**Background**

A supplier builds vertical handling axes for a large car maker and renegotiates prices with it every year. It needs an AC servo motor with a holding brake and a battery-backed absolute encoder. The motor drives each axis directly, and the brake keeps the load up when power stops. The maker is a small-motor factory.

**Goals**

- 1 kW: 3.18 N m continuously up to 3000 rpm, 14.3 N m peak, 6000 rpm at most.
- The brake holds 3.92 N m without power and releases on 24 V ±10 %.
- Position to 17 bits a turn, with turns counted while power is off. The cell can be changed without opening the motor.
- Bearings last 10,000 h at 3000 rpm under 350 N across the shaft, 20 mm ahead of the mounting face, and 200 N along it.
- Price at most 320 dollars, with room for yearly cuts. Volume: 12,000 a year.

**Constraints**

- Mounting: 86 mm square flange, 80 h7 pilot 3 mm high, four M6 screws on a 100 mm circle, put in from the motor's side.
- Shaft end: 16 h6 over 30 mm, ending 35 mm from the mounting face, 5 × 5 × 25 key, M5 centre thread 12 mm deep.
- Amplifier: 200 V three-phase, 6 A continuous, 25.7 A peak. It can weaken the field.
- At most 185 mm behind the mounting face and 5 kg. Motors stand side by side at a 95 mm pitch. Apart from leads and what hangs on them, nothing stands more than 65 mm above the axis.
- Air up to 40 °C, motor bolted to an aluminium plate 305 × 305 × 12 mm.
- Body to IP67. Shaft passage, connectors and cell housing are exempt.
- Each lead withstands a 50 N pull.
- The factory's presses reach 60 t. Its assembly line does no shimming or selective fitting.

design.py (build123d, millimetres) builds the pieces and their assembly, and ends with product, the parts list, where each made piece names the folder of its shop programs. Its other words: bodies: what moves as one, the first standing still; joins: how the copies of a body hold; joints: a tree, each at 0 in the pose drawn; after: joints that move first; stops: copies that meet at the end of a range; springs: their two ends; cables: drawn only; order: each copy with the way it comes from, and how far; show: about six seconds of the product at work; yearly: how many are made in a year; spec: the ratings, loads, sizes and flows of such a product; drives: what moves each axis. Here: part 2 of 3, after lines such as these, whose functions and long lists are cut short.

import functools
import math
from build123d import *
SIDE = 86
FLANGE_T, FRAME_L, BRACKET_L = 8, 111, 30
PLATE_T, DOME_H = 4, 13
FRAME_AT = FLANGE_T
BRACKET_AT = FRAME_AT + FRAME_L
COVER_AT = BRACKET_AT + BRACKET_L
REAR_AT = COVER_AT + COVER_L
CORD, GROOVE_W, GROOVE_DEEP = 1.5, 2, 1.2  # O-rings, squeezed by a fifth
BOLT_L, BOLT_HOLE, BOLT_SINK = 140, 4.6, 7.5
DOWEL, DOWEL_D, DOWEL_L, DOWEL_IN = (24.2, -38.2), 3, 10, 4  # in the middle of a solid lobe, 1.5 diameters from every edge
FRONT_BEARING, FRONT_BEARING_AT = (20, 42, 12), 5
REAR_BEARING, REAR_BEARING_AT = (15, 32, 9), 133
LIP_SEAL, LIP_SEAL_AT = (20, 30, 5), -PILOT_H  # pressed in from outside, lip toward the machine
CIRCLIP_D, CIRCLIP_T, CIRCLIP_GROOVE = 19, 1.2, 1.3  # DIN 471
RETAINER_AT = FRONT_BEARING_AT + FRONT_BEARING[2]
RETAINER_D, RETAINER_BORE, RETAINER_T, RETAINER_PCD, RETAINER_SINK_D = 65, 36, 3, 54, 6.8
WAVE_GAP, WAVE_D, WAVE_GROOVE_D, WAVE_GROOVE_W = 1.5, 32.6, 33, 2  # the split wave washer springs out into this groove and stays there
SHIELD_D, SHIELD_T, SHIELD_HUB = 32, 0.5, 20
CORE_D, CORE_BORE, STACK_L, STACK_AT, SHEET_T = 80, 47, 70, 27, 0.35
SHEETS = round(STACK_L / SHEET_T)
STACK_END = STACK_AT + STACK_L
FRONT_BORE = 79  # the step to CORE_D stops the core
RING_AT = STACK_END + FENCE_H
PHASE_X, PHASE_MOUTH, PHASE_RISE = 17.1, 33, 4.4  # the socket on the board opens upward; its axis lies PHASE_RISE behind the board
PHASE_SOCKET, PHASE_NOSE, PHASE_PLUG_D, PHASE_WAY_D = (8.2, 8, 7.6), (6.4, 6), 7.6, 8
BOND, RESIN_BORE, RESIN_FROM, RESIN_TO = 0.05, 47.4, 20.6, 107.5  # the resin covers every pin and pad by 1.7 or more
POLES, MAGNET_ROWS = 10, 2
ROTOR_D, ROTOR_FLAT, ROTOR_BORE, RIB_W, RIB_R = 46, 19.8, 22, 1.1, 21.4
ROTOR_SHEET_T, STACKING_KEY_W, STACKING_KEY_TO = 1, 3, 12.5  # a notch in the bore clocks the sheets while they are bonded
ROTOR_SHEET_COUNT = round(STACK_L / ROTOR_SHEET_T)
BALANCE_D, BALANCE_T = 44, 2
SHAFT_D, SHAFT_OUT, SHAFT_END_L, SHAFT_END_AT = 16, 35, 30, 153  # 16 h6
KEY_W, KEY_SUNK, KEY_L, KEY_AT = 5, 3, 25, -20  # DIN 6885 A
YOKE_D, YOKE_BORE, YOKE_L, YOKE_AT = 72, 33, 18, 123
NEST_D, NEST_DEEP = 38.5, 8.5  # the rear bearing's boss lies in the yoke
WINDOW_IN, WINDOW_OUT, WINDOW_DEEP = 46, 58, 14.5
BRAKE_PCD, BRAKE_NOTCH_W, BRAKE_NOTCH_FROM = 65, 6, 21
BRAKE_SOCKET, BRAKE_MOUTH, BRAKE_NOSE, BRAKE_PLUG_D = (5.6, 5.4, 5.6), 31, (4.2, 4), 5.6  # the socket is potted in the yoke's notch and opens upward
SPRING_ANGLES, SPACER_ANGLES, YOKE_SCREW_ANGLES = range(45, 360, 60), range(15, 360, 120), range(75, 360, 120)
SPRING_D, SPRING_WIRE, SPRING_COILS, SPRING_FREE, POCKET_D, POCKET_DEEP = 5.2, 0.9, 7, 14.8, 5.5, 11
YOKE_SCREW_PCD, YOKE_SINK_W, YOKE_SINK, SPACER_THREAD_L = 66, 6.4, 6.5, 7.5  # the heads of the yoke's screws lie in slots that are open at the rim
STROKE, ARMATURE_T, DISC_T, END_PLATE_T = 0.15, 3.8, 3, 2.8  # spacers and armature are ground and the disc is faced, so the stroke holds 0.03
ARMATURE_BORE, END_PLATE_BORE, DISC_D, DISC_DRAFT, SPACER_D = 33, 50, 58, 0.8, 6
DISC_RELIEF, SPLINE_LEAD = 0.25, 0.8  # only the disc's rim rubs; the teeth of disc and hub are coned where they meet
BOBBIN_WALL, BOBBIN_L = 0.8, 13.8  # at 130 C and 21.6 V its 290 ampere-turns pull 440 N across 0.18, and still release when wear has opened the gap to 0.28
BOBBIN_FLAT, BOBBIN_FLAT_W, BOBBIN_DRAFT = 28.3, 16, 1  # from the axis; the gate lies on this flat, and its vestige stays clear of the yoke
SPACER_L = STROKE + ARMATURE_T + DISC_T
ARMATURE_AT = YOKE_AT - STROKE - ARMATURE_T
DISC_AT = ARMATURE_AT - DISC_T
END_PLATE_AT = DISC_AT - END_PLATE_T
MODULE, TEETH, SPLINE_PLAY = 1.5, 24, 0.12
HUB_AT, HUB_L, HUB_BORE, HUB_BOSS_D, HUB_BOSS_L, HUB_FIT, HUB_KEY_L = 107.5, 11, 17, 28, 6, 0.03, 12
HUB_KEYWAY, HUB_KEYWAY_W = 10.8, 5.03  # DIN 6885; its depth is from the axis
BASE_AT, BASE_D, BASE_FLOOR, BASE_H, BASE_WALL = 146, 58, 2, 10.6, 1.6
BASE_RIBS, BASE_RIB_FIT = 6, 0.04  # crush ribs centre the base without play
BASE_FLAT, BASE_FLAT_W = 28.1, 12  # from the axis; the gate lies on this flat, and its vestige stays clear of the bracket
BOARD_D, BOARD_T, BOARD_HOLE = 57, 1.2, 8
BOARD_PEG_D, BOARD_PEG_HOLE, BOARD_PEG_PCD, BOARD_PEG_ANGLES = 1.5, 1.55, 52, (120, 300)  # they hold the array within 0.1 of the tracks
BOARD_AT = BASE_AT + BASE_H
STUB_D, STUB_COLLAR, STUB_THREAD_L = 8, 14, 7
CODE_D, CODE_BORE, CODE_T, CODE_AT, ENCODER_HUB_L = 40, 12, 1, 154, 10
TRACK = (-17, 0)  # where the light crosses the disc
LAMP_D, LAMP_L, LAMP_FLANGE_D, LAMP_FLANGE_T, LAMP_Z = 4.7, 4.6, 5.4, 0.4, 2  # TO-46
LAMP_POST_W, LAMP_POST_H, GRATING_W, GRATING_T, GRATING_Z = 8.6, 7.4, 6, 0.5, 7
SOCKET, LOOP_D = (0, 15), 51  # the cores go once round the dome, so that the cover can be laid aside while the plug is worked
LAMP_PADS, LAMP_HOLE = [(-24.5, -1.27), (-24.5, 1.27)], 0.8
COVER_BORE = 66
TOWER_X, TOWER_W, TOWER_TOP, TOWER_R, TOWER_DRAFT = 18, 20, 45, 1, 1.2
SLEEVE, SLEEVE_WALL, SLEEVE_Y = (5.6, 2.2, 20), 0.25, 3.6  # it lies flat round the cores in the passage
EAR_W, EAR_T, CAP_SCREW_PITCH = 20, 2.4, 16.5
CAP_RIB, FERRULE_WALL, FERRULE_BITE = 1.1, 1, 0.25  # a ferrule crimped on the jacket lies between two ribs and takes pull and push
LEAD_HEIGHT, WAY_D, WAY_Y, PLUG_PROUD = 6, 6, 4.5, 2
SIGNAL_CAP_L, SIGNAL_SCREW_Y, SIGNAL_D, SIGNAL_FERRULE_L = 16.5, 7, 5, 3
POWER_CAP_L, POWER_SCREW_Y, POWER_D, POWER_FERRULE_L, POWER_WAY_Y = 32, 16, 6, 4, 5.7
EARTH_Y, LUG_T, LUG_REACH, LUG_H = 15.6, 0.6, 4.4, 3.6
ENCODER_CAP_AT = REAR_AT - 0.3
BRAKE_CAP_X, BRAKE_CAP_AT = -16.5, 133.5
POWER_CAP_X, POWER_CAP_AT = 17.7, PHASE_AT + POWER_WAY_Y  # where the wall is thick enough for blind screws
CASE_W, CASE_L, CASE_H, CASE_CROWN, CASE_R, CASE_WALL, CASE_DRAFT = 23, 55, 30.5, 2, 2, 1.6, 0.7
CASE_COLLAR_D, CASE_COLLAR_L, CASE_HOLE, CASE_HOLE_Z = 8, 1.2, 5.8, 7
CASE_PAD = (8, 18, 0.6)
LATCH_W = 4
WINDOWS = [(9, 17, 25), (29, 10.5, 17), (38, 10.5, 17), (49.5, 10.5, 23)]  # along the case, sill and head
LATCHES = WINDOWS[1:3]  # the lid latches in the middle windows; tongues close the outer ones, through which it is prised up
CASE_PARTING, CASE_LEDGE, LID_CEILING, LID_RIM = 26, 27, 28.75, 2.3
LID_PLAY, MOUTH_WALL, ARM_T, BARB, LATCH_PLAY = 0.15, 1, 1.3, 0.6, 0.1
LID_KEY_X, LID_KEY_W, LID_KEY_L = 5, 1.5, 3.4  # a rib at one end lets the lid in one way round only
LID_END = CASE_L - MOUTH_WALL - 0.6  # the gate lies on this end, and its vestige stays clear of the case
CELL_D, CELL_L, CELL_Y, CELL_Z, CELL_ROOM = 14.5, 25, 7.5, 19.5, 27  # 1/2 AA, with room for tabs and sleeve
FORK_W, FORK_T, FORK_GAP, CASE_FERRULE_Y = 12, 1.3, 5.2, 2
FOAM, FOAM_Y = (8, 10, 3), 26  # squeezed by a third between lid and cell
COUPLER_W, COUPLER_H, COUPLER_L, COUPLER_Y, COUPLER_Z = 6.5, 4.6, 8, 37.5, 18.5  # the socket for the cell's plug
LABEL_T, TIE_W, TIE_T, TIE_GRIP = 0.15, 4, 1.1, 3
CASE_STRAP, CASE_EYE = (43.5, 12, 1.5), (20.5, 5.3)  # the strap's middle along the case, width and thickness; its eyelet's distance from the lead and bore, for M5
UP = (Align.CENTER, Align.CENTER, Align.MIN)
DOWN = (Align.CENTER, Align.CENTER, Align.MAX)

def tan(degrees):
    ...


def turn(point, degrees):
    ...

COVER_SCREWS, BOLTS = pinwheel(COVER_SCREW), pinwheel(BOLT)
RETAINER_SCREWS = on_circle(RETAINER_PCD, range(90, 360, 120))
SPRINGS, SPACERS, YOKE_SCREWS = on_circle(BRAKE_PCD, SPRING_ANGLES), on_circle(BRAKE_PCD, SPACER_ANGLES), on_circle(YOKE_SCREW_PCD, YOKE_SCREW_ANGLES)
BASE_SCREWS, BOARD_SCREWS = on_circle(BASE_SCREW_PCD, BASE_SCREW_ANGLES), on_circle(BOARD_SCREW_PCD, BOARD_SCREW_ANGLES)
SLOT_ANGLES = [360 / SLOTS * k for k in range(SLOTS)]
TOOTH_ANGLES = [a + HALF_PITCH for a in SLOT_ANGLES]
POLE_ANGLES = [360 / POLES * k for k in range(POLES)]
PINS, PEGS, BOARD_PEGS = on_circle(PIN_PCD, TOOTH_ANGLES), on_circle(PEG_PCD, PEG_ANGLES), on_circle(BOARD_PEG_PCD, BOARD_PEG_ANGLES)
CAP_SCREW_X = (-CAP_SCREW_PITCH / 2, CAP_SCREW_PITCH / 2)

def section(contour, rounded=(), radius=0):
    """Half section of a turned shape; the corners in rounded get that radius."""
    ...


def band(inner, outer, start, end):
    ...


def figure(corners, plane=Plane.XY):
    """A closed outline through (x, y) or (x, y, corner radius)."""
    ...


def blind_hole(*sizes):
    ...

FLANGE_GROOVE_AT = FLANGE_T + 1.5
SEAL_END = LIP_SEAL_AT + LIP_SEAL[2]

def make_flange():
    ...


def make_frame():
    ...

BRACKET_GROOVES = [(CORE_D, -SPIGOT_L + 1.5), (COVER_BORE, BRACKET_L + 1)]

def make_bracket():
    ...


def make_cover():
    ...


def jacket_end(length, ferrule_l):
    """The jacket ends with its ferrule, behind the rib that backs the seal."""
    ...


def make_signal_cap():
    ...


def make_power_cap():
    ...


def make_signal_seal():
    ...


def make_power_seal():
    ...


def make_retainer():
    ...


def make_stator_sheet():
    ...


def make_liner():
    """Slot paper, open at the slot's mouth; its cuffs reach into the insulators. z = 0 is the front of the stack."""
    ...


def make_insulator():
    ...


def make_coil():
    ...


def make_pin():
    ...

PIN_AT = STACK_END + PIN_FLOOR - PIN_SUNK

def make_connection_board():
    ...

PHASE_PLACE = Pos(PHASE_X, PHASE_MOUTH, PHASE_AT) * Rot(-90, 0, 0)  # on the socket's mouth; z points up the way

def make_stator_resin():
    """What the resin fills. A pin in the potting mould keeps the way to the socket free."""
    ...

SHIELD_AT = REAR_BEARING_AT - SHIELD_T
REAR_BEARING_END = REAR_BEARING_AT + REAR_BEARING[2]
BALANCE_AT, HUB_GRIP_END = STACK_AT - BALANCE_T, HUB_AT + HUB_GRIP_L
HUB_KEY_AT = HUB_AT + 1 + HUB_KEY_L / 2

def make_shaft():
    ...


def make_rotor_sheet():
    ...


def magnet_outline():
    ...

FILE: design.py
def make_magnet():
    with BuildPart() as magnet:
        extrude(magnet_outline(), STACK_L / MAGNET_ROWS, dir=(0, 0, 1))
    return magnet.part


def make_magnet_band():
    loaf = magnet_outline()
    with BuildPart() as tape:
        with BuildSketch():
            Circle(ROTOR_D / 2)
            Circle(RIB_R + 0.5, mode=Mode.SUBTRACT)
            with PolarLocations(0, POLES):
                add(loaf, mode=Mode.SUBTRACT)
        extrude(amount=STACK_L)
    return tape.part


BALANCE_LEAD = 0.3


def make_balance_plate():
    with BuildPart() as plate:
        revolve(section([(ROTOR_BORE, 0, BALANCE_LEAD), (BALANCE_D, 0), (BALANCE_D, BALANCE_T), (ROTOR_BORE, BALANCE_T)]), Axis.Z)
    return plate.part


SHIELD_BORE = REAR_BEARING[0] + 0.1


def make_shield():
    """Its middle is raised by one thickness, so that only the bearing's inner ring touches it."""
    top, foot = SHIELD_HUB, SHIELD_HUB + 2 * SHIELD_T
    with BuildPart() as shield:
        revolve(section([(SHIELD_BORE, 2 * SHIELD_T), (top, 2 * SHIELD_T), (foot, SHIELD_T), (SHIELD_D, SHIELD_T), (SHIELD_D, 0), (foot, 0), (top, SHIELD_T), (SHIELD_BORE, SHIELD_T)]), Axis.Z)
    return shield.part


# ================================================================ Brake

YOKE_OUTSIDE = [(YOKE_BORE - 2, YOKE_L), (YOKE_D, YOKE_L, 0.5), (YOKE_D, 0, 0.3), (YOKE_BORE - 2, 0)]
YOKE_INSIDE = [(NEST_D + 3, YOKE_L), (NEST_D, YOKE_L, 0.5), (NEST_D, YOKE_L - NEST_DEEP), (YOKE_BORE, YOKE_L - NEST_DEEP), (YOKE_BORE, 0, 0.3), (YOKE_BORE + 3, 0)]
BRAKE_PLUG_Z = BRAKE_CAP_AT - WAY_Y - YOKE_AT
BRAKE_NOTCH_DEEP = BRAKE_PLUG_Z + BRAKE_SOCKET[2] / 2
BRAKE_PLACE = Pos(BRAKE_CAP_X, BRAKE_MOUTH, BRAKE_PLUG_Z) * Rot(-90, 0, 0)  # on the socket's mouth; z points up the way
UP_FROM = (Align.CENTER, Align.MIN, Align.MIN)


def make_yoke():
    """The pole face lies on z = 0."""
    with BuildPart() as yoke:
        revolve(section(YOKE_OUTSIDE[1:-1] + YOKE_INSIDE[-2:0:-1]), Axis.Z)
        revolve(band(WINDOW_IN, WINDOW_OUT, 0, WINDOW_DEEP), Axis.Z, mode=Mode.SUBTRACT)
        with Locations(*SPRINGS):
            Cylinder(POCKET_D / 2, POCKET_DEEP, align=UP, mode=Mode.SUBTRACT)
        with Locations(*YOKE_SCREWS):
            Hole(3.4 / 2)
        with BuildSketch():
            with PolarLocations(YOKE_SCREW_PCD / 2 + 5, len(YOKE_SCREWS), YOKE_SCREW_ANGLES[0]):
                SlotCenterToCenter(10, YOKE_SINK_W)
        extrude(amount=YOKE_SINK, mode=Mode.SUBTRACT)
        with Locations(*[Location((x, y, 0), (180, 0, 0)) for x, y in SPACERS]):
            add(blind_hole(2.5, SPACER_THREAD_L + 2, 3, SPACER_THREAD_L), mode=Mode.SUBTRACT)
        with Locations((BRAKE_CAP_X, BRAKE_NOTCH_FROM)):
            Box(BRAKE_NOTCH_W, YOKE_D / 2, BRAKE_NOTCH_DEEP, align=UP_FROM, mode=Mode.SUBTRACT)
    return yoke.part


BOBBIN_IN, BOBBIN_OUT = WINDOW_IN + 0.2, WINDOW_OUT - 0.4
WINDING_IN, CHEEK_ROOT = BOBBIN_IN + 2 * BOBBIN_WALL + 0.2, BOBBIN_WALL + 0.15
WINDING = [(WINDING_IN, CHEEK_ROOT), (BOBBIN_OUT, BOBBIN_WALL), (BOBBIN_OUT, BOBBIN_L - BOBBIN_WALL), (WINDING_IN, BOBBIN_L - CHEEK_ROOT)]


def make_bobbin():
    with BuildPart() as bobbin:
        revolve(section([(BOBBIN_IN, 0), (BOBBIN_OUT, 0), WINDING[1], WINDING[0], WINDING[3], WINDING[2], (BOBBIN_OUT, BOBBIN_L), (BOBBIN_IN + 0.2, BOBBIN_L)]), Axis.Z)
        half = BOBBIN_FLAT_W / 2
        low = BOBBIN_FLAT - half * tan(BOBBIN_DRAFT)
        extrude(figure([(-half, low), (0, BOBBIN_FLAT), (half, low), (half, BOBBIN_OUT), (-half, BOBBIN_OUT)]), BOBBIN_L, dir=(0, 0, 1), mode=Mode.SUBTRACT)
    return bobbin.part


def make_brake_coil():
    with BuildPart() as coil:
        revolve(section(WINDING), Axis.Z)
    return coil.part


def make_brake_resin():
    """It covers the coil, leads its heat into the yoke, and holds the socket."""
    sunk, cheek = 0.2, WINDOW_DEEP - BOBBIN_L
    with BuildPart() as resin:
        with Locations((BRAKE_CAP_X, BRAKE_NOTCH_FROM, sunk)):
            Box(BRAKE_NOTCH_W, BRAKE_MOUTH - BRAKE_NOTCH_FROM, BRAKE_NOTCH_DEEP - sunk, align=UP_FROM)
        revolve(band(WINDOW_IN + BOND, WINDOW_OUT - BOND, sunk, WINDOW_DEEP), Axis.Z)
        revolve(band(WINDOW_IN - 1, BOBBIN_OUT, cheek, WINDOW_DEEP), Axis.Z, mode=Mode.SUBTRACT)
        with Locations(BRAKE_PLACE):
            Box(BRAKE_SOCKET[0], BRAKE_SOCKET[2], BRAKE_SOCKET[1], align=DOWN, mode=Mode.SUBTRACT)
    return resin.part


SPRING_L = POCKET_DEEP + STROKE


def make_spring():
    with BuildPart() as spring:
        revolve(band(SPRING_D - 2 * SPRING_WIRE, SPRING_D, 0, SPRING_L), Axis.Z)
    return spring.part


GUIDE_SLOT, SCREW_SLOT = SPACER_D + 0.25, 3.4


def slotted_ring(bore, slot_w, thickness):
    with BuildPart() as plate:
        with BuildSketch():
            Circle(YOKE_D / 2)
            Circle(bore / 2, mode=Mode.SUBTRACT)
            with PolarLocations(BRAKE_PCD / 2 + 5, len(SPACER_ANGLES), SPACER_ANGLES[0]):
                SlotCenterToCenter(10, slot_w, mode=Mode.SUBTRACT)
        extrude(amount=thickness)
    return plate.part


def make_armature():
    return slotted_ring(ARMATURE_BORE, GUIDE_SLOT, ARMATURE_T)


def make_end_plate():
    return slotted_ring(END_PLATE_BORE, SCREW_SLOT, END_PLATE_T)


SPACER_OUTSIDE = [(3.2, SPACER_L), (SPACER_D, SPACER_L, 0.3), (SPACER_D, 0), (3.2, 0)]


def make_spacer():
    with BuildPart() as spacer:
        revolve(section(SPACER_OUTSIDE), Axis.Z)
    return spacer.part


PITCH_D = MODULE * TEETH


def spline_outline(root_d, tip_d, thicker=0):
    """Involute teeth of 20 degrees, the first on +x."""
    base = PITCH_D / 2 * math.cos(math.radians(20))

    def half_angle(r):
        roll = math.acos(min(base / r, 1))
        return math.degrees((math.pi * MODULE / 2 + thicker) / PITCH_D + tan(20) - math.radians(20) - math.tan(roll) + roll)

    radii = [base + (tip_d / 2 - base) * k / 4 for k in range(5)]
    with BuildSketch() as sketch:
        with BuildLine():
            for k in range(TEETH):
                a, pitch = 360 / TEETH * k, 360 / TEETH
                up, down = ([turn((r, 0), a + side * half_angle(r)) for r in radii] for side in (-1, 1))
                roots = [turn((root_d / 2, 0), a + step) for step in (-half_angle(base), half_angle(base), pitch - half_angle(base))]
                Line(roots[0], up[0])
                Spline(up)
                ThreePointArc(up[-1], turn((tip_d / 2, 0), a), down[-1])
                Spline(down)
                Line(down[0], roots[1])
                ThreePointArc(roots[1], turn((root_d / 2, 0), a + pitch / 2), roots[2])
        make_face()
    return sketch.sketch


HUB_TIP_D = PITCH_D + 2 * MODULE
HUB_OUTSIDE = [(HUB_BORE - 2, 0), (HUB_BOSS_D, 0, 0.5), (HUB_BOSS_D, HUB_BOSS_L), (HUB_TIP_D, HUB_BOSS_L), (HUB_TIP_D, HUB_L - SPLINE_LEAD), (PITCH_D - MODULE, HUB_L), (HUB_BORE - 2, HUB_L)]
HUB_INSIDE = [(HUB_BORE + 3, 0), (HUB_BORE, 0, 0.5), (HUB_BORE, HUB_L)]


def make_brake_hub():
    with BuildPart() as hub:
        extrude(spline_outline(PITCH_D - 2.5 * MODULE, HUB_TIP_D + 0.2), HUB_L, dir=(0, 0, 1))
        revolve(section(HUB_OUTSIDE[1:-1] + HUB_INSIDE[:0:-1]), Axis.Z, mode=Mode.INTERSECT)
        Box(HUB_KEYWAY, HUB_KEYWAY_W, HUB_L, align=(Align.MIN, Align.CENTER, Align.MIN), mode=Mode.SUBTRACT)
    return hub.part


def disc_relief(rear):
    """What a face is sunk by inside the rubbing rim. In front it falls on toward the teeth's tips, to lead the hub in."""
    face, way = (DISC_T, -1) if rear else (0, 1)
    floor = [(0, DISC_RELIEF)] if rear else [(HUB_TIP_D + 1.5, DISC_RELIEF), (PITCH_D - 2 * MODULE, DISC_RELIEF + SPLINE_LEAD), (0, DISC_RELIEF + SPLINE_LEAD)]
    return section([(d, face + way * z) for d, z in [(0, -1), (END_PLATE_BORE + 1, -1), (END_PLATE_BORE - 0.25, DISC_RELIEF), *floor]])


def make_friction_disc(stock=0):
    with BuildPart() as disc:
        leans = [(z, 2 * (DISC_T - z) * tan(DISC_DRAFT)) for z in (-stock, DISC_T + stock)]
        revolve(section([(0, -stock), *[(DISC_D - lean, z) for z, lean in leans], (0, DISC_T + stock)]), Axis.Z)
        ends = [Pos(0, 0, z) * spline_outline(PITCH_D - 1.8 * MODULE + lean, HUB_TIP_D + 0.6 + lean, 2 * SPLINE_PLAY + lean).face() for z, lean in leans]
        loft(ends, ruled=True, mode=Mode.SUBTRACT)
        for rear in (False, True):
            revolve(disc_relief(rear), Axis.Z, mode=Mode.SUBTRACT)
    return disc.part


# ================================================================ Encoder

CODE_Z = CODE_AT - BASE_AT
ENCODER_HUB_OUTSIDE = [(3.4, ENCODER_HUB_L), (CODE_BORE - 0.1, ENCODER_HUB_L, 0.3), (CODE_BORE - 0.1, CODE_Z), (21.5, CODE_Z), (21.5, CODE_Z - 1.2), (STUB_COLLAR, CODE_Z - 1.2), (STUB_COLLAR, 0, 0.3), (STUB_D - 1, 0)]
ENCODER_HUB_INSIDE = [(STUB_D + 2, 0), (STUB_D, 0, 0.3), (STUB_D, SHAFT_END_AT - BASE_AT + 0.4), (3.4, SHAFT_END_AT - BASE_AT + 0.4)]


def make_encoder_hub():
    with BuildPart() as hub:
        revolve(section(ENCODER_HUB_OUTSIDE[:-1] + ENCODER_HUB_INSIDE[1:]), Axis.Z)
    return hub.part


def lamp_well():
    """From below: the seat of the lamp's flange, and a slot for its tab and leads."""
    with BuildPart() as well:
        with BuildSketch():
            with Locations(TRACK):
                Circle(LAMP_FLANGE_D / 2 + 0.2)
                with Locations((-4.3, 0)):
                    RectangleRounded(8.6, 4, 1)
        extrude(amount=LAMP_Z + LAMP_FLANGE_T)
    return well.part


def make_encoder_base():
    pilot, inner = BASE_D - 0.45, BASE_D - 2 * BASE_WALL - 0.6
    with BuildPart() as base:
        revolve(section([(17, 0), (pilot, 0, 0.4), (pilot, 2.5), (pilot - 0.3, BASE_H), (inner + 0.1, BASE_H), (inner - 0.2, BASE_FLOOR), (17, BASE_FLOOR)], [(inner - 0.2, BASE_FLOOR)], 0.6), Axis.Z)
        # The wall steps in for the gate, and keeps its thickness
        back = BASE_FLAT - BASE_WALL
        extrude(figure([(back - 0.2, BASE_FLOOR), (back + 1, BASE_FLOOR), (back + 1, BASE_H), (back, BASE_H)], Plane.XZ), BASE_FLAT_W / 2, both=True)
        extrude(figure([(BASE_FLAT, 0), (BASE_D / 2, 0), (BASE_D / 2, BASE_H), (BASE_FLAT - 0.15, BASE_H), (BASE_FLAT, 2.5)], Plane.XZ), BASE_FLAT_W, both=True, mode=Mode.SUBTRACT)
        with Locations((0, 0, 0.4)), PolarLocations((BASE_D + BASE_RIB_FIT) / 2 - 0.6, BASE_RIBS, 30):
            Cone(0.3, 0.6, 0.4, align=UP)
            with Locations((0, 0, 0.4)):
                Cylinder(0.6, 1.7, align=UP)
        # Bosses and pegs for the board
        with Locations(*[(x, y, BASE_FLOOR) for x, y in BOARD_SCREWS]):
            Cone(2.5, 2.3, BASE_H - BASE_FLOOR, align=UP)
        with Locations(*[(x, y, BASE_H) for x, y in BOARD_SCREWS]):
            Cone(0.8, 0.88, 7, align=DOWN, mode=Mode.SUBTRACT)
        with Locations(*[(x, y, BASE_H) for x, y in BOARD_PEGS]):
            Cone(1.7, 1.5, BASE_H - BASE_FLOOR, align=DOWN)
            Cylinder(BOARD_PEG_D / 2, BOARD_T, align=UP)
        with Locations(*[(x, y, BASE_H + BOARD_T) for x, y in BOARD_PEGS]):
            Cone(BOARD_PEG_D / 2, BOARD_PEG_D / 2 - 0.3, 0.4, align=UP)
        with Locations(*BASE_SCREWS):
            Hole(2.9 / 2)
        # Post with the lamp's bore and the grating's pocket
        with BuildSketch(Plane.XY.offset(BASE_FLOOR)):
            with Locations(TRACK):
                RectangleRounded(LAMP_POST_W, LAMP_POST_W, 1.5)
        extrude(amount=LAMP_POST_H - BASE_FLOOR, taper=1)
        add(lamp_well(), mode=Mode.SUBTRACT)
        with Locations((*TRACK, GRATING_Z)):
            Box(GRATING_W + 0.06, GRATING_W + 0.06, GRATING_T, align=UP, mode=Mode.SUBTRACT)
            Cone(LAMP_D / 2 + 0.03, LAMP_D / 2 + 0.1, GRATING_Z - LAMP_Z, align=DOWN, mode=Mode.SUBTRACT)
    return base.part


def make_encoder_board():
    with BuildPart() as board:
        revolve(band(BOARD_HOLE, BOARD_D, 0, BOARD_T), Axis.Z)
        with Locations(*BOARD_SCREWS):
            Hole(2.4 / 2)
        with Locations(*BOARD_PEGS):
            Hole(BOARD_PEG_HOLE / 2)
        with Locations(*LAMP_PADS):
            Hole(LAMP_HOLE / 2)
    return board.part


# ================================================================ Battery case: the lead runs along its floor on y, and the cell lifts out through the top

def case_plan(wall, z):
    """The case's outline at height z, inset by wall."""
    with BuildSketch(Plane.XY.offset(z)) as plan:
        with Locations((0, CASE_L / 2)):
            RectangleRounded(CASE_W - 2 * wall, CASE_L - 2 * wall, max(CASE_R + 0.5 - wall, 0.8))
    return plan.sketch


@functools.cache
def case_body():
    reach, eaves = CASE_W / 2 + 1, CASE_H - CASE_CROWN
    with BuildPart() as body:
        for amount in (CASE_H - CASE_PARTING, -CASE_PARTING):
            extrude(case_plan(0, CASE_PARTING), amount, taper=CASE_DRAFT)
        with BuildSketch(Plane.XZ):
            with BuildLine():
                Polyline((-reach, eaves), (-reach, 0), (reach, 0), (reach, eaves))
                ThreePointArc((reach, eaves), (0, CASE_H - 0.01), (-reach, eaves))
            make_face()
        extrude(amount=CASE_L, dir=(0, 1, 0), mode=Mode.INTERSECT)
        for end in (0, -1):
            fillet(body.faces().sort_by(Axis.Z)[end].edges(), CASE_R - 0.2)
    return body.part


@functools.cache
def case_room():
    with BuildPart() as room:
        extrude(case_plan(CASE_WALL, CASE_LEDGE), CASE_WALL - CASE_LEDGE, taper=CASE_DRAFT)
        extrude(case_plan(MOUTH_WALL, CASE_LEDGE), CASE_H + 1 - CASE_LEDGE, taper=-CASE_DRAFT)
    return room.part


def case_fork(y, top):
    """A rib across the floor, forked round the lead, with a lead-in at its top."""
    foot, crotch, lean = CASE_WALL - 0.2, CASE_HOLE_Z - SIGNAL_D / 2 - 0.1, (top - CASE_WALL) * tan(0.6)
    across = [(FORK_W / 2, foot), (FORK_W / 2 - lean, top), (FORK_GAP / 2 + lean, top), (FORK_GAP / 2, crotch, 2)]
    along = [(FORK_T / 2, foot), (FORK_T / 2 - lean, top - 1), (0.25, top)]
    with BuildPart() as fork:
        extrude(figure(across + [(-x, *rest) for x, *rest in across[::-1]], Plane.XZ.offset(-y)), FORK_T, both=True)
        extrude(figure([(y + side * t, z) for side in (1, -1) for t, z in along[::side]], Plane.YZ), FORK_W, both=True, mode=Mode.INTERSECT)
    return fork.part


def make_battery_case():
    cell_middle, seat = CELL_Y + CELL_L / 2, COUPLER_Z - COUPLER_H / 2
    with BuildPart() as fittings:
        # Two forks cradle the cell, and two stop its ends; the first of these also shuts the lead's ferrule in
        for side in (-1, 1):
            add(case_fork(cell_middle + side * 7, CELL_Z - 3.5))
        with Locations((0, cell_middle, CELL_Z)):
            Cylinder(CELL_D / 2, CELL_L, rotation=(90, 0, 0), mode=Mode.SUBTRACT)
        for side in (-1, 1):
            add(case_fork(cell_middle + side * (CELL_ROOM + FORK_T - 0.3) / 2, CELL_Z))
        # Two forks seat the socket, and a third stops it
        for y in (1.5, COUPLER_L - 2, COUPLER_L + 0.8):
            add(case_fork(COUPLER_Y + y, COUPLER_Z + 0.5))
        with Locations((0, COUPLER_Y, seat)):
            Box(COUPLER_W + 0.1, COUPLER_L, COUPLER_H, align=UP_FROM, mode=Mode.SUBTRACT)
        with BuildSketch(Plane.XY.offset(CASE_WALL - 0.2)):
            with Locations((LID_KEY_X, CASE_L - LID_KEY_L / 2 - 0.3)):
                Rectangle(LID_KEY_W, LID_KEY_L - 0.6)
        extrude(amount=CASE_H - 2.5, taper=0.6)
    with BuildPart() as case:
        add(case_body())
        for y, turned in ((1, 90), (CASE_L - 1, -90)):
            with Locations(Location((0, y, CASE_HOLE_Z), (turned, 0, 0))):
                Cone(CASE_COLLAR_D / 2 + 0.1, CASE_COLLAR_D / 2, 1 + CASE_COLLAR_L, align=UP)
        add(case_room(), mode=Mode.SUBTRACT)
        add(fittings.part)
        with Locations((0, 0, CASE_HOLE_Z), (0, CASE_L, CASE_HOLE_Z)):
            Cylinder(CASE_HOLE / 2, 6, rotation=(90, 0, 0), mode=Mode.SUBTRACT)
        for y, sill, head in WINDOWS:
            with Locations((-CASE_W / 2, y, sill), (CASE_W / 2, y, sill)):
                Box(2 * CASE_WALL + 1.4, LATCH_W + 0.6, head - sill, align=UP, mode=Mode.SUBTRACT)
    return case.part


def arm_back(z):
    """Where the outer face of a latch or tongue lies at height z."""
    return CASE_W / 2 - CASE_WALL - LID_PLAY - (CASE_LEDGE - z) * tan(CASE_DRAFT)

def make_battery_lid():
    inner, reach = CASE_W / 2 - MOUTH_WALL - LID_RIM, LID_PLAY + BARB
    hollow = [(inner, CASE_LEDGE), (inner - 0.1, LID_CEILING - 0.65), (FOAM[0] / 2 + 0.5, LID_CEILING)]
    with BuildPart() as lid:
        add(case_body())
        extrude(case_plan(MOUTH_WALL + LID_PLAY, CASE_LEDGE), CASE_H + 1 - CASE_LEDGE, taper=CASE_DRAFT, mode=Mode.INTERSECT)
        lean = (CASE_H - CASE_LEDGE) * tan(CASE_DRAFT)
        extrude(figure([(LID_END, CASE_LEDGE), (CASE_L, CASE_LEDGE), (CASE_L, CASE_H), (LID_END - lean, CASE_H)], Plane.YZ), CASE_W, both=True, mode=Mode.SUBTRACT)
        with BuildSketch(Plane.XY.offset(CASE_H - 1)):
            with Locations((0, 1.8 + CASE_PAD[1] / 2)):
                RectangleRounded(*CASE_PAD[:2], 2)
        extrude(amount=1 + CASE_PAD[2], taper=20)
        extrude(figure([(side * x, z) for side in (1, -1) for x, z in hollow[::side]], Plane.XZ.offset(-CASE_L / 2)), CASE_L / 2 - MOUTH_WALL - LID_RIM, both=True, mode=Mode.SUBTRACT)
        with Locations((LID_KEY_X, CASE_L - LID_KEY_L, CASE_LEDGE)):
            Box(LID_KEY_W + 0.1, LID_KEY_L, CASE_H, align=UP_FROM, mode=Mode.SUBTRACT)
        for side in (1, -1):
            for y, sill, head in WINDOWS:
                latch = (y, sill, head) in LATCHES
                end = head + LID_PLAY - LATCH_PLAY if latch else head - 3
                for z, thick, width in ((CASE_LEDGE, ARM_T + 0.25, LATCH_W + 0.4), (end, ARM_T, LATCH_W)):
                    with BuildSketch(Plane.XY.offset(z)):
                        with Locations((side * (arm_back(z) - thick / 2), y)):
                            Rectangle(thick, width)
                loft(ruled=True)
                if latch:  # the barb's 45 degree ramp lets go when the lid is prised
                    back, crest = arm_back(end), end - reach
                    barb = [(back - ARM_T, end), (back, end), (back + reach, crest), (back + reach, crest - 0.4), (back - 0.3, crest - 2.4), (back - ARM_T + 0.05, crest - 2.4)]
                    extrude(figure([(side * x, z) for x, z in barb], Plane.XZ.offset(-y)), LATCH_W / 2, both=True)
        # A rib keeps the socket in its seat
        with BuildSketch(Plane.XY.offset(LID_CEILING)):
            with Locations((0, COUPLER_Y + COUPLER_L / 2)):
                Rectangle(COUPLER_W - 1, 1.1)
        extrude(amount=COUPLER_Z + COUPLER_H / 2 + 0.1 - LID_CEILING, taper=0.6)
    return lid.part


# ================================================================ Bought parts

def ring(inner, outer, length, edge=0):
    with BuildPart() as part:
        corner = (edge,) if edge else ()
        revolve(section([(inner, 0), (outer, 0, *corner), (outer, length, *corner), (inner, length)]), Axis.Z)
    return part.part


def socket_screw(d, length, washer=0):
    """ISO 4762; washer: the thickness of a captive spring washer under the head."""
    head, key = {1.6: (3, 1.5), 2.5: (4.5, 2), 3: (5.5, 2.5), 4: (7, 3)}[d]
    seat = [(head + 0.1, 0), (head + 0.1, washer - 0.1), (head - 0.3, washer), (head, washer)] if washer else [(head, 0)]
    with BuildPart() as screw:
        revolve(section([(0, -length), (d, -length, 0.12 * d), (d, 0), *seat, (head, d + washer, 0.1 * d), (0, d + washer)]), Axis.Z)
        with BuildSketch(Plane.XY.offset(d + washer)):
            RegularPolygon(key / 2, 6, major_radius=False)
        extrude(amount=-0.55 * d, mode=Mode.SUBTRACT)
    return screw.part


def countersunk_screw(d, length):
    """ISO 10642."""
    with BuildPart() as screw:
        revolve(section([(0, -length), (d, -length, 0.1 * d), (d, -0.62 * d), (2.24 * d, 0), (0, 0)]), Axis.Z)
        with BuildSketch():
            RegularPolygon(d / 3, 6, major_radius=False)
        extrude(amount=-0.45 * d, mode=Mode.SUBTRACT)
    return screw.part


def pan_screw(d, length, head, high, point=0, washer=0):
    tip = [(0.4, -length), (d, point - length)] if point else [(d, -length, 0.12 * d)]
    seat = [(2 * d, 0), (2 * d, washer), (head, washer)] if washer else [(head, 0)]
    with BuildPart() as screw:
        revolve(section([(0, -length), *tip, (d, 0), *seat, (head, high + washer), (0, high + washer)], [(head, high + washer)], high / 2), Axis.Z)
        with Locations((0, 0, high + washer)), PolarLocations(0, 2, angular_range=180):
            Box(head / 2, head / 8, high / 2, align=DOWN, mode=Mode.SUBTRACT)
    return screw.part


def o_ring(bore):
    with BuildPart() as part:
        Torus(bore / 2 - GROOVE_DEEP + CORD / 2, CORD / 2)
    return part.part


def key(length):
    with BuildPart() as part:
        with BuildSketch(Plane(origin=(0, 0, 0), x_dir=(0, 0, 1), z_dir=(0, 1, 0))):
            SlotOverall(length, KEY_W)
        extrude(amount=KEY_W)
    return part.part


def make_dowel():
    with BuildPart() as dowel:
        revolve(section([(0, 0), (DOWEL_D, 0, 0.3), (DOWEL_D, DOWEL_L, 0.3), (0, DOWEL_L)]), Axis.Z)
    return dowel.part


def make_lip_seal():
    shaft, outer, width = LIP_SEAL
    with BuildPart() as seal:
        revolve(section([(shaft + 1, 0), (outer + 0.2, 0, 0.4), (outer + 0.2, width), (outer - 2.4, width), (outer - 2.4, 1.4), (shaft + 3.6, 1.4), (shaft + 3.6, 4.4), (shaft + 1.6, 4.4),
                         (shaft - 0.4, 3.5), (shaft - 0.4, 3.3), (shaft + 1, 1.6)]), Axis.Z)
    return seal.part


def make_circlip():
    with BuildPart() as clip:
        with BuildSketch():
            with Locations((0, -0.5)):
                Circle(CIRCLIP_D / 2 + 2.1)
            with Locations((-2.6, 11.5), (2.6, 11.5)):
                Circle(2)
                Circle(1, mode=Mode.SUBTRACT)
            Circle(CIRCLIP_D / 2, mode=Mode.SUBTRACT)
            Rectangle(1.4, 15, align=(Align.CENTER, Align.MIN), mode=Mode.SUBTRACT)
        extrude(amount=CIRCLIP_T)
    return clip.part


def make_wave_washer():
    """Three waves and a gap, drawn a tenth into bearing and bracket."""
    strip = 0.35
    swing = (WAVE_GAP + 0.2 - strip) / 2
    rims = [Edge.make_spline([Vector(*turn((d / 2, 0), a), swing - 0.1 + swing * math.cos(math.radians(3 * a))) for a in range(0, 360, 10)], periodic=True) for d in (27.2, WAVE_D)]
    with BuildPart() as washer:
        add(Solid.extrude(Face.make_surface_from_curves(*rims), Vector(0, 0, strip)))
        with PolarLocations(WAVE_D / 2, 1, 30):
            Box(10, 3, 10, mode=Mode.SUBTRACT)
    return washer.part


def make_lug():
    """Ring terminal; its barrel stands upright, on the side away from the lead."""
    with BuildPart() as lug:
        with BuildSketch():
            Circle(2.8)
            Rectangle(2, LUG_REACH, align=(Align.CENTER, Align.MAX))
            Circle(1.6, mode=Mode.SUBTRACT)
        extrude(amount=LUG_T)
        with Locations((0, -LUG_REACH)):
            Cylinder(1.2, LUG_H, align=UP)
    return lug.part


def make_ferrule(lead_d, length):
    """As crimped: it bites into the jacket all round."""
    return ring(lead_d - 2 * FERRULE_BITE, lead_d + 2 * FERRULE_WALL, length, edge=0.2)


def make_tower_sleeve():
    width, thick, length = SLEEVE
    with BuildPart() as sleeve:
        with BuildSketch():
            SlotOverall(width, thick)
            SlotOverall(width - 2 * SLEEVE_WALL, thick - 2 * SLEEVE_WALL, mode=Mode.SUBTRACT)
        extrude(amount=-length)
    return sleeve.part


def block(x, y, z, r=0.3):
    with BuildPart() as part:
        with BuildSketch():
            RectangleRounded(x, y, r)
        extrude(amount=z)
    return part.part


def make_disc(d, thickness):
    with BuildPart() as part:
        Cylinder(d / 2, thickness, align=UP)
    return part.part


def make_lamp():
    with BuildPart() as lamp:
        can = [(0, 0), (LAMP_FLANGE_D, 0), (LAMP_FLANGE_D, LAMP_FLANGE_T), (LAMP_D, LAMP_FLANGE_T), (LAMP_D, LAMP_L - 0.8), (3.6, LAMP_L - 0.8), (3.6, LAMP_L), (0, LAMP_L)]
        revolve(section(can, [(3.6, LAMP_L)], 0.7), Axis.Z)
        with Locations((-LAMP_FLANGE_D / 2, 0)):
            Box(2, 1, LAMP_FLANGE_T, align=UP)
    return lamp.part


def make_socket():
    """JST GH, six ways, open toward +y, with a keyway in its roof."""
    with BuildPart() as socket:
        Box(10.75, 4.1, 4.25, align=UP)
        with Locations((0, 1, 0.6)):
            Box(8.85, 4.1, 3, align=UP, mode=Mode.SUBTRACT)
            Box(3.1, 4.1, 4, align=UP, mode=Mode.SUBTRACT)
    return socket.part


def make_plug():
    with BuildPart() as plug:
        with Locations((0, 1.8, 0.65)):
            Box(8.75, 5.7, 2.9, align=UP)
            Box(3, 5.7, 3.9, align=UP)
    return plug.part


def make_cell():
    with BuildPart() as cell:
        revolve(section([(0, 0), (CELL_D, 0, 0.4), (CELL_D, CELL_L, 0.4), (0, CELL_L)]), Axis.Z)
    return cell.part


def coupler_nose(play=0):
    with BuildPart() as nose:
        Box(COUPLER_W - 1.6 + play, 5, COUPLER_H - 2.2 + play, align=(Align.CENTER, Align.MIN, Align.CENTER))
        Box(1.2 + play, 5, COUPLER_H / 2 - 0.4 + play / 2, align=(Align.CENTER, Align.MIN, Align.MIN))
    return nose.part


def make_cell_socket():
    with BuildPart() as socket:
        Box(COUPLER_W, COUPLER_L, COUPLER_H, align=(Align.CENTER, Align.MIN, Align.CENTER))
        add(coupler_nose(0.1), mode=Mode.SUBTRACT)
    return socket.part


def make_cell_plug():
    """A rib on its nose lets it in one way round only."""
    with BuildPart() as plug:
        Box(COUPLER_W - 1, 2.5, COUPLER_H - 1, align=(Align.CENTER, Align.MAX, Align.CENTER))
        add(coupler_nose())
    return plug.part


def keyed_nose(d, length, lead=0):
    """A round nose under z = 0, with a flat that lets it in one way only."""
    with BuildPart() as nose:
        revolve(section([(0, 0), (d, 0), (d, -length, lead) if lead else (d, -length), (0, -length)]), Axis.Z)
        with Locations((0, d - 0.6)):
            Box(d, d, length, align=DOWN, mode=Mode.SUBTRACT)
    return nose.part


def make_round_socket(size, nose, foot=0):
    """Its mouth lies on z = 0; foot: what it stands on, toward +y."""
    width, length, high = size
    with BuildPart() as socket:
        with Locations((0, foot / 2)):
            Box(width, high + foot, length, align=DOWN)
        add(keyed_nose(*nose), mode=Mode.SUBTRACT)
    return socket.part


def make_round_plug(d, mouth, nose):
    """Its body fills the way through the housing, and stands proud under the cap for the fingers."""
    with BuildPart() as plug:
        revolve(section([(0, 0), (d, 0, 0.3), (d, SIDE / 2 + PLUG_PROUD - mouth, 0.3), (0, SIDE / 2 + PLUG_PROUD - mouth)]), Axis.Z)
        add(keyed_nose(*nose, lead=0.4))
    return plug.part


def make_power_shell():
    """Round plug; the lead enters at z = -2."""
    with BuildPart() as shell:
        revolve(section([(POWER_D + 0.4, -2), (9, -2), (10, 0), (19, 0, 0.8), (19, 9), (17, 9), (17, 19), (19, 19), (19, 31), (14, 31), (14, 25), (0, 25), (0, 6), (POWER_D + 0.4, 6)]), Axis.Z)
        with BuildSketch(Plane.XY.offset(20)) as nut:
            RegularPolygon(11.3, 8)
            fillet(nut.vertices(), 3)
            Circle(9, mode=Mode.SUBTRACT)
        extrude(amount=9)
        with PolarLocations(9.5, 2):
            Box(4, 5, 5, align=UP)
        with Locations((0, 0, 25)), PolarLocations(4.2, 4, 45):
            Cylinder(1.2, 5, align=UP)
    return shell.part


def make_power_clamp():
    with BuildPart() as clamp:
        revolve(section([(17, 9), (20.6, 9, 0.4), (20.6, 19, 0.4), (17, 19)]), Axis.Z)
        with Locations((0, 0, 13)), PolarLocations(10.6, 8):
            Cylinder(1.2, 6, align=UP, mode=Mode.SUBTRACT)
    return clamp.part


def make_encoder_connector():
    """Shielded ten-way plug; the lead enters at z = 0."""
    with BuildPart() as hood:
        with BuildSketch():
            RectangleRounded(8, 7, 2)
        with BuildSketch(Plane.XY.offset(6)):
            RectangleRounded(15, 7, 1.2)
        loft(ruled=True)
        extrude(hood.faces().sort_by(Axis.Z)[-1], 13)
        with BuildSketch(Plane.XY.offset(19)):
            RectangleRounded(11, 5, 1)
            RectangleRounded(10, 4, 0.6, mode=Mode.SUBTRACT)
            Rectangle(8, 1.2)
        extrude(amount=5)
        Cylinder(SIGNAL_D / 2 + 0.2, 6, align=UP, mode=Mode.SUBTRACT)
    return hood.part


def make_brake_connector():
    with BuildPart() as plug:
        revolve(section([(SIGNAL_D + 0.4, 0), (7.5, 0), (8.5, 4), (8.5, 8), (10, 8, 0.5), (10, 17, 0.5), (8, 17), (8, 21), (6.6, 21), (6.6, 15), (0, 15), (0, 6), (SIGNAL_D + 0.4, 6)]), Axis.Z)
        with Locations((0, 0, 9)), PolarLocations(5.2, 12):
            Cylinder(0.6, 7, align=UP, mode=Mode.SUBTRACT)
        with Locations((-1.4, 0, 15), (1.4, 0, 15)):
            Cylinder(0.5, 5, align=UP)
    return plug.part


def make_tie(corners, head):
    """A strap round the leads, which cross the x-y plane at the corners; head: place and angle of the lock."""
    with BuildSketch() as loop:
        add(figure(corners))
        offset(amount=TIE_GRIP)
    inside = loop.sketch
    with BuildPart() as tie:
        with BuildSketch():
            add(inside)
            offset(amount=TIE_T)
        extrude(amount=TIE_W / 2, both=True)
        with Locations(Location((*head[:2], 0), (0, 0, head[2]))):
            lock = Box(6.5, 6, 8, align=(Align.CENTER, Align.MIN, Align.CENTER), mode=Mode.PRIVATE)
        add(lock.fillet(0.7, lock.edges()))
        with Locations(Location((*head[:2], 0), (0, 0, head[2])) * Pos(0.8, 6)):  # the strap's cut end
            Box(TIE_T, 1.2, TIE_W)
        extrude(inside, TIE_W, both=True, mode=Mode.SUBTRACT)
    return tie.part


def make_case_strap():
    """It lies close round the battery case and its lid; a tail level with the case's floor carries the eyelet."""
    middle, width, thick = CASE_STRAP
    reach, bore = CASE_EYE
    side, eaves = CASE_W / 2 + thick, CASE_H - CASE_CROWN + thick
    with BuildPart() as strap:
        extrude(figure([(side, -thick, 2), (side, eaves, 2), (0, CASE_H + thick), (-side, eaves, 2), (-side, -thick, 2)], Plane.XZ.offset(-middle)), width / 2, both=True)
        with Locations((-reach, middle, 0)):
            Box(19, width, thick, align=DOWN)
            Cylinder(bore / 2, 3 * thick, mode=Mode.SUBTRACT)
        add(case_body(), mode=Mode.SUBTRACT)
    return strap.part


def make_marker(start, way, end):
    with BuildPart() as sleeve:
        with BuildLine() as path:
            TangentArc((0, 0, 0), Vector(end) - Vector(start), tangent=way)
        with BuildSketch(Plane(origin=(0, 0, 0), z_dir=way)):
            Circle(SIGNAL_D / 2 + 0.7)
            Circle(SIGNAL_D / 2 + 0.4, mode=Mode.SUBTRACT)
        sweep(path=path.line)
    return sleeve.part


# ================================================================ Where things lie

MOTOR = Location((0, 0, SIDE / 2), (90, 0, 0))
FLIP = Rot(180, 0, 0)


def at(station, x=0, y=0):
    return MOTOR * Pos(x, y, station)


def spot(place, *point):
    return [round(v, 3) for v in (place * Pos(*point)).position]


def heading(place, *way):
    return [round(v, 4) for v in ((place * Pos(*way)).position - place.position).normalized()]


ENCODER_CAP = Pos(TOWER_X, -ENCODER_CAP_AT, SIDE / 2 + TOWER_TOP)
BRAKE_CAP = Pos(BRAKE_CAP_X, -BRAKE_CAP_AT, SIDE)
POWER_CAP = Pos(POWER_CAP_X, -POWER_CAP_AT, SIDE)
ASIDE = Pos(-210, -90, -88) * Rot(0, 0, 90)  # takes the coil of leads, with all that hangs on it, to the floor beside the motor
CASE = ASIDE * Pos(-14.3, -67, 121.3) * Rot(0, 0, -13) * Rot(-11.5, 0, 0) * Rot(0, 0.5, 0)
POWER_PLUG = ASIDE * Pos(-28.5, -63, 108.7) * Rot(0, 0, 16.5) * Rot(-86, 0, 0) * Rot(0, 0, -90)
ENCODER_PLUG = CASE * Pos(11, 22, -4) * Rot(0, 0, -30) * Rot(90, 0, 0)
BRAKE_PLUG = ASIDE * Pos(30, -58, 105) * Rot(-90, 0, 0)
BOARD_SOCKET = at(BOARD_AT + BOARD_T, *SOCKET) * Rot(0, 0, 90)
SIGNAL_JACKET_END, POWER_JACKET_END = jacket_end(SIGNAL_CAP_L, SIGNAL_FERRULE_L), jacket_end(POWER_CAP_L, POWER_FERRULE_L)
ALONG_LEAD = Rot(-90, 0, 0)


def out_of(cap, start, length):
    return [spot(cap, 0, y, LEAD_HEIGHT) for y in (start, length + 1)]


def into(plug):
    return [spot(plug, 0, 0, z) for z in (-2, 6)]


def aside(*points):
    """Points of the coil, where it lies beside the motor."""
    return [tuple(spot(ASIDE, *p)) for p in points]


ENCODER_LEAD = [*out_of(ENCODER_CAP, SIGNAL_JACKET_END, SIGNAL_CAP_L), (14.5, -130, 93), (6, -112, 92), (-6, -93, 92), (-20, -75, 92), (-38, -67, 92), (-53.6, -67, 85.6), (-60, -67, 70), (-60, -67, 27), (-66, -69.5, 11.5),
                *aside((14.5, -130, 93), (6.5, -112, 92), (-4.5, -93.5, 95.5), (-18, -75, 104), (-19, -52, 101), (-11.5, -35, 100), (2, -30, 101), (16, -36.5, 102.5),
                (22, -55.5, 104), (23.5, -71, 107.5), (13.5, -90, 108.5), (-1.5, -94, 113), (-12.5, -86, 123)), *[spot(CASE, 0, y, CASE_HOLE_Z) for y in (-1, 8, CASE_L - 8, CASE_L + 1)],
                *aside((10, 1, 112.5), (25.5, -1, 108.5), (33.5, -15, 107.5), (25.5, -34, 110.5)), *into(ENCODER_PLUG)]
POWER_LEAD = [*out_of(POWER_CAP, POWER_JACKET_END, POWER_CAP_L), (13.5, -65, 92), (1, -51, 92), (-17, -45, 92), (-38, -44, 92), (-53.6, -44, 85.6), (-60, -44, 70), (-60, -45, 27), (-67, -48, 11), (-84, -54, 5), (-106, -64, 4),
              *aside((17.7, -81.7, 92), (14.5, -71, 92), (5.5, -63, 92), (-10, -57.5, 92.5), (-20, -50, 93), (-26, -36, 93), (-20.5, -19, 93), (-4, -12, 93), (17, -20, 94.5),
              (25, -37, 95.5), (22, -54.5, 96.5), (14.5, -78, 104), (-2.5, -86, 108), (-17.5, -80.5, 109.5)), *into(POWER_PLUG)]
BRAKE_LEAD = [*out_of(BRAKE_CAP, SIGNAL_JACKET_END, SIGNAL_CAP_L), (-22.4, -101.9, 92), (-38, -96, 92), (-53.6, -96, 85.6), (-60, -96, 70), (-60, -100, 27), (-66.5, -103, 11.5),
              *aside((-16.5, -116, 92), (-14, -100, 97.5), (-4.5, -91.5, 102), (11, -85, 100.5), (24, -76.5, 101)), *into(BRAKE_PLUG)]


def ways(points, straight=()):
    """The direction of a lead at each of its points; it runs straight at both ends, and from each index in straight to the next."""
    legs = [(Vector(b) - Vector(a)).normalized() for a, b in zip(points, points[1:])]
    out = [legs[0], *((a + b).normalized() for a, b in zip(legs, legs[1:])), legs[-1]]
    for k in (0, len(legs) - 1, *straight):
        out[k] = out[k + 1] = legs[k]
    return out


MARKED, IN_CASE = 20, 24  # the points of the encoder lead where the marker sleeve and the battery case begin
ENCODER_WAYS = ways(ENCODER_LEAD, (IN_CASE, IN_CASE + 2))
REAR_TIE = ASIDE * Plane(origin=(-2.6, -91, 104), x_dir=(0, 1, 0), z_dir=(1, 0, -0.17)).location
SIDE_TIE = ASIDE * Plane(origin=(-20, -75, 106), x_dir=(0.8, 0.6, 0), z_dir=(0.6, -0.8, 0)).location
REAR_TIE_LOOP = [(-5.8, -9), (0.3, -8.2), (5.4, 4.1), (-2.9, 9.5)]
SIDE_TIE_LOOP = [(1.2, -2), (2.8, -1.7), (-1.7, 3.8)]

if __name__ == "__main__":
    stator_sheet, rotor_sheet, coil, pin, magnet = make_stator_sheet(), make_rotor_sheet(), make_coil(), make_pin(), make_magnet()
    spring, spacer, dowel, balance_plate, liner = make_spring(), make_spacer(), make_dowel(), make_balance_plate(), make_liner()
    signal_cap, signal_seal, signal_ferrule, cap_screw = make_signal_cap(), make_signal_seal(), make_ferrule(SIGNAL_D, SIGNAL_FERRULE_L), socket_screw(1.6, 4.5, washer=0.5)
    housing_bolt, cover_screw, retainer_screw, brake_screw = socket_screw(4, BOLT_L), socket_screw(4, 12), countersunk_screw(3, 8), socket_screw(3, 16)
    base_screw, board_screw = socket_screw(2.5, 6), pan_screw(2.2, 6.5, 4.2, 1.8, point=1.75)
    assembly = Compound(children=[
        at(0) * make_flange(),  # Front flange-1
        at(FRAME_AT) * make_frame(),  # Frame-1
        at(BRACKET_AT) * make_bracket(),  # Rear bracket-1
        at(COVER_AT) * make_cover(),  # Encoder cover-1
        *[at(COVER_AT - BOLT_SINK, x, y) * housing_bolt for x, y in BOLTS],  # Housing bolt
        *[at(COVER_AT + PLATE_T, x, y) * cover_screw for x, y in COVER_SCREWS],  # Cover screw
        *[at(station, *DOWEL) * dowel for station in (FRAME_AT - DOWEL_IN, BRACKET_AT + DOWEL_IN - DOWEL_L)],  # Dowel
        at(FLANGE_GROOVE_AT + GROOVE_W / 2) * o_ring(FRONT_BORE),  # Flange O-ring-1
        at(BRACKET_AT + BRACKET_GROOVES[0][1] + GROOVE_W / 2) * o_ring(CORE_D),  # Bracket O-ring-1
        at(BRACKET_AT + BRACKET_GROOVES[1][1] + GROOVE_W / 2) * o_ring(COVER_BORE),  # Cover O-ring-1
        at(SEAL_END) * FLIP * make_lip_seal(),  # Lip seal-1
        at(FRONT_BEARING_AT) * ring(27, *FRONT_BEARING[1:], edge=0.3),  # Front bearing outer-1
        at(FRONT_BEARING_AT) * ring(FRONT_BEARING[0], 27, FRONT_BEARING[2]),  # Front bearing inner-1
        at(REAR_BEARING_AT) * ring(20.4, *REAR_BEARING[1:], edge=0.3),  # Rear bearing outer-1
        at(REAR_BEARING_AT) * ring(REAR_BEARING[0], 20.4, REAR_BEARING[2]),  # Rear bearing inner-1
        at(RETAINER_AT) * make_retainer(),  # Bearing retainer-1
        *[at(RETAINER_AT + RETAINER_T - 0.04, x, y) * retainer_screw for x, y in RETAINER_SCREWS],  # Retainer screw
        at(FRONT_BEARING_AT - CIRCLIP_T) * make_circlip(),  # Circlip-1
        at(REAR_BEARING_END) * make_wave_washer(),  # Wave washer-1
        *[at(STACK_AT + SHEET_T * k) * stator_sheet for k in range(SHEETS)],  # Stator lamination
        *[at(STACK_AT) * Rot(0, 0, a) * liner for a in SLOT_ANGLES],  # Slot liner
        at(STACK_AT) * FLIP * make_insulator(),  # End insulator-1
        at(STACK_END) * make_insulator(),  # End insulator-2
        *[at(STACK_AT + STACK_L / 2) * Rot(0, 0, a) * coil for a in TOOTH_ANGLES],  # Stator coil
        *[at(PIN_AT, x, y) * pin for x, y in PINS],  # Terminal pin
        at(RING_AT) * make_connection_board(),  # Connection board-1
        MOTOR * PHASE_PLACE * make_round_socket(PHASE_SOCKET, PHASE_NOSE, PHASE_RISE - PHASE_SOCKET[2] / 2),  # Phase socket-1
        MOTOR * PHASE_PLACE * make_round_plug(PHASE_PLUG_D, PHASE_MOUTH, PHASE_NOSE),  # Phase plug-1
        at(0) * make_stator_resin(),  # Stator resin-1
        at(0) * make_shaft(),  # Shaft-1
        at(KEY_AT, 0, SHAFT_D / 2 - KEY_SUNK) * key(KEY_L),  # Output key-1
        *[at(STACK_AT + ROTOR_SHEET_T * k) * rotor_sheet for k in range(ROTOR_SHEET_COUNT)],  # Rotor lamination
        *[at(station) * balance_plate for station in (BALANCE_AT, STACK_END)],  # Balance plate
        *[at(STACK_AT + row * STACK_L / MAGNET_ROWS) * Rot(0, 0, a) * magnet for row in range(MAGNET_ROWS) for a in POLE_ANGLES],  # Magnet
        at(STACK_AT) * make_magnet_band(),  # Magnet band-1
        at(SHIELD_AT - SHIELD_T) * make_shield(),  # Dust shield-1
        at(HUB_AT) * Rot(0, 0, 90) * make_brake_hub(),  # Brake hub-1
        at(HUB_KEY_AT, 0, HUB_BORE / 2 - KEY_SUNK) * key(HUB_KEY_L),  # Hub key-1
        at(YOKE_AT) * make_yoke(),  # Brake yoke-1
        at(YOKE_AT + WINDOW_DEEP - BOBBIN_L) * make_bobbin(),  # Brake bobbin-1
        at(YOKE_AT + WINDOW_DEEP - BOBBIN_L) * make_brake_coil(),  # Brake coil-1
        at(YOKE_AT) * BRAKE_PLACE * make_round_socket(BRAKE_SOCKET, BRAKE_NOSE),  # Brake socket-1
        at(YOKE_AT) * BRAKE_PLACE * make_round_plug(BRAKE_PLUG_D, BRAKE_MOUTH, BRAKE_NOSE),  # Brake plug-1
        at(YOKE_AT) * make_brake_resin(),  # Brake resin-1
        *[at(YOKE_AT + YOKE_SINK, x, y) * FLIP * brake_screw for x, y in YOKE_SCREWS],  # Yoke screw
        *[at(YOKE_AT - STROKE, x, y) * spring for x, y in SPRINGS],  # Brake spring
        *[at(YOKE_AT, x, y) * FLIP * spacer for x, y in SPACERS],  # Brake spacer
        at(ARMATURE_AT) * make_armature(),  # Armature-1
        at(DISC_AT) * make_friction_disc(),  # Friction disc-1
        at(END_PLATE_AT) * make_end_plate(),  # Brake end plate-1
        *[at(END_PLATE_AT, x, y) * FLIP * brake_screw for x, y in SPACERS],  # End plate screw
        at(BASE_AT) * make_encoder_base(),  # Encoder base-1
        *[at(BASE_AT + BASE_FLOOR, x, y) * base_screw for x, y in BASE_SCREWS],  # Base screw
        at(BASE_AT + LAMP_Z, *TRACK) * make_lamp(),  # Encoder lamp-1
        at(BASE_AT + GRATING_Z, *TRACK) * block(GRATING_W, GRATING_W, GRATING_T),  # Fixed grating-1
        at(BASE_AT) * make_encoder_hub(),  # Encoder hub-1
        at(CODE_AT) * ring(CODE_BORE, CODE_D, CODE_T),  # Code disc-1
        at(CODE_AT + CODE_T) * ring(CODE_BORE, 18, 1),  # Counting magnet-1
        at(BASE_AT + ENCODER_HUB_L) * socket_screw(3, 8),  # Hub screw-1
        at(BOARD_AT) * make_encoder_board(),  # Encoder board-1
        at(BOARD_AT, *TRACK) * FLIP * block(5, 5, 0.9),  # Photodiode array-1
        BOARD_SOCKET * make_socket(),  # Encoder socket-1
        BOARD_SOCKET * make_plug(),  # Encoder plug-1
        *[at(BOARD_AT + BOARD_T, x, y) * board_screw for x, y in BOARD_SCREWS],  # Board screw
        *[place * signal_cap for place in (ENCODER_CAP, BRAKE_CAP)],  # Signal cap
        *[place * signal_seal for place in (ENCODER_CAP, BRAKE_CAP)],  # Signal seal
        *[place * ALONG_LEAD * signal_ferrule for place in (ENCODER_CAP * Pos(0, SIGNAL_JACKET_END, LEAD_HEIGHT), BRAKE_CAP * Pos(0, SIGNAL_JACKET_END, LEAD_HEIGHT), CASE * Pos(0, CASE_FERRULE_Y, CASE_HOLE_Z))],  # Signal ferrule
        POWER_CAP * Pos(0, POWER_JACKET_END, LEAD_HEIGHT) * ALONG_LEAD * make_ferrule(POWER_D, POWER_FERRULE_L),  # Power ferrule-1
        ENCODER_CAP * Pos(0, SLEEVE_Y, 0) * make_tower_sleeve(),  # Tower sleeve-1
        POWER_CAP * make_power_cap(),  # Power cap-1
        POWER_CAP * make_power_seal(),  # Power seal-1
        *[place * Pos(x, y, EAR_T) * cap_screw for place, y in ((ENCODER_CAP, SIGNAL_SCREW_Y), (BRAKE_CAP, SIGNAL_SCREW_Y), (POWER_CAP, POWER_SCREW_Y)) for x in CAP_SCREW_X],  # Cap screw
        POWER_CAP * Pos(0, EARTH_Y, 0) * make_lug(),  # Earth lug-1
        POWER_CAP * Pos(0, EARTH_Y, LUG_T) * pan_screw(3, 5.6, 5.6, 2.4, washer=0.4),  # Earth screw-1
        CASE * make_battery_case(),  # Battery case-1
        CASE * make_battery_lid(),  # Battery lid-1
        CASE * Pos(0, FOAM_Y, LID_CEILING) * FLIP * block(*FOAM),  # Cell pad-1
        CASE * Pos(0, CELL_Y, CELL_Z) * ALONG_LEAD * make_cell(),  # Lithium cell-1
        CASE * Pos(0, COUPLER_Y, COUPLER_Z) * make_cell_plug(),  # Battery plug-1
        CASE * Pos(0, COUPLER_Y, COUPLER_Z) * make_cell_socket(),  # Battery socket-1
        POWER_PLUG * make_power_shell(),  # Power connector-1
        POWER_PLUG * make_power_clamp(),  # Power connector ring-1
        ENCODER_PLUG * make_encoder_connector(),  # Encoder connector-1
        BRAKE_PLUG * make_brake_connector(),  # Brake connector-1
        REAR_TIE * make_tie(REAR_TIE_LOOP, (-4.2, 11.2, 25)),  # Rear cable tie-1
        SIDE_TIE * make_tie(SIDE_TIE_LOOP, (0.2, 5.6, -22)),  # Side cable tie-1
        CASE * make_case_strap(),  # Case strap-1
        Pos(ENCODER_LEAD[MARKED]) * make_marker(ENCODER_LEAD[MARKED], ENCODER_WAYS[MARKED], ENCODER_LEAD[MARKED + 1]),  # Marker sleeve-1
        at(REAR_AT, 0, 11) * block(25.5, 12.5, LABEL_T, 1),  # Type label-1
        at(REAR_AT, 0, -1) * block(28.5, 10.5, LABEL_T, 1.2),  # Warning label-1
        at(REAR_AT, 0, -15.7) * make_disc(6.5, LABEL_T),  # Inspection dot-1
        at(FRAME_AT + FRAME_L / 2, SIDE / 2) * Rot(0, 90, 0) * block(50, 26, LABEL_T, 1.5),  # Rating label-1
    ])


# ================================================================ The product

def copies(name, count, first=1):
    return [f"{name}-{k}" for k in range(first, first + count)]


def made(folder, material, finish, **more):
    return {"folder": folder, "material": material, "finish": finish, **more}


def bought(name, material, finish, grams, **more):
    return {"bought": name, "material": material, "finish": finish, "grams": grams, **more}
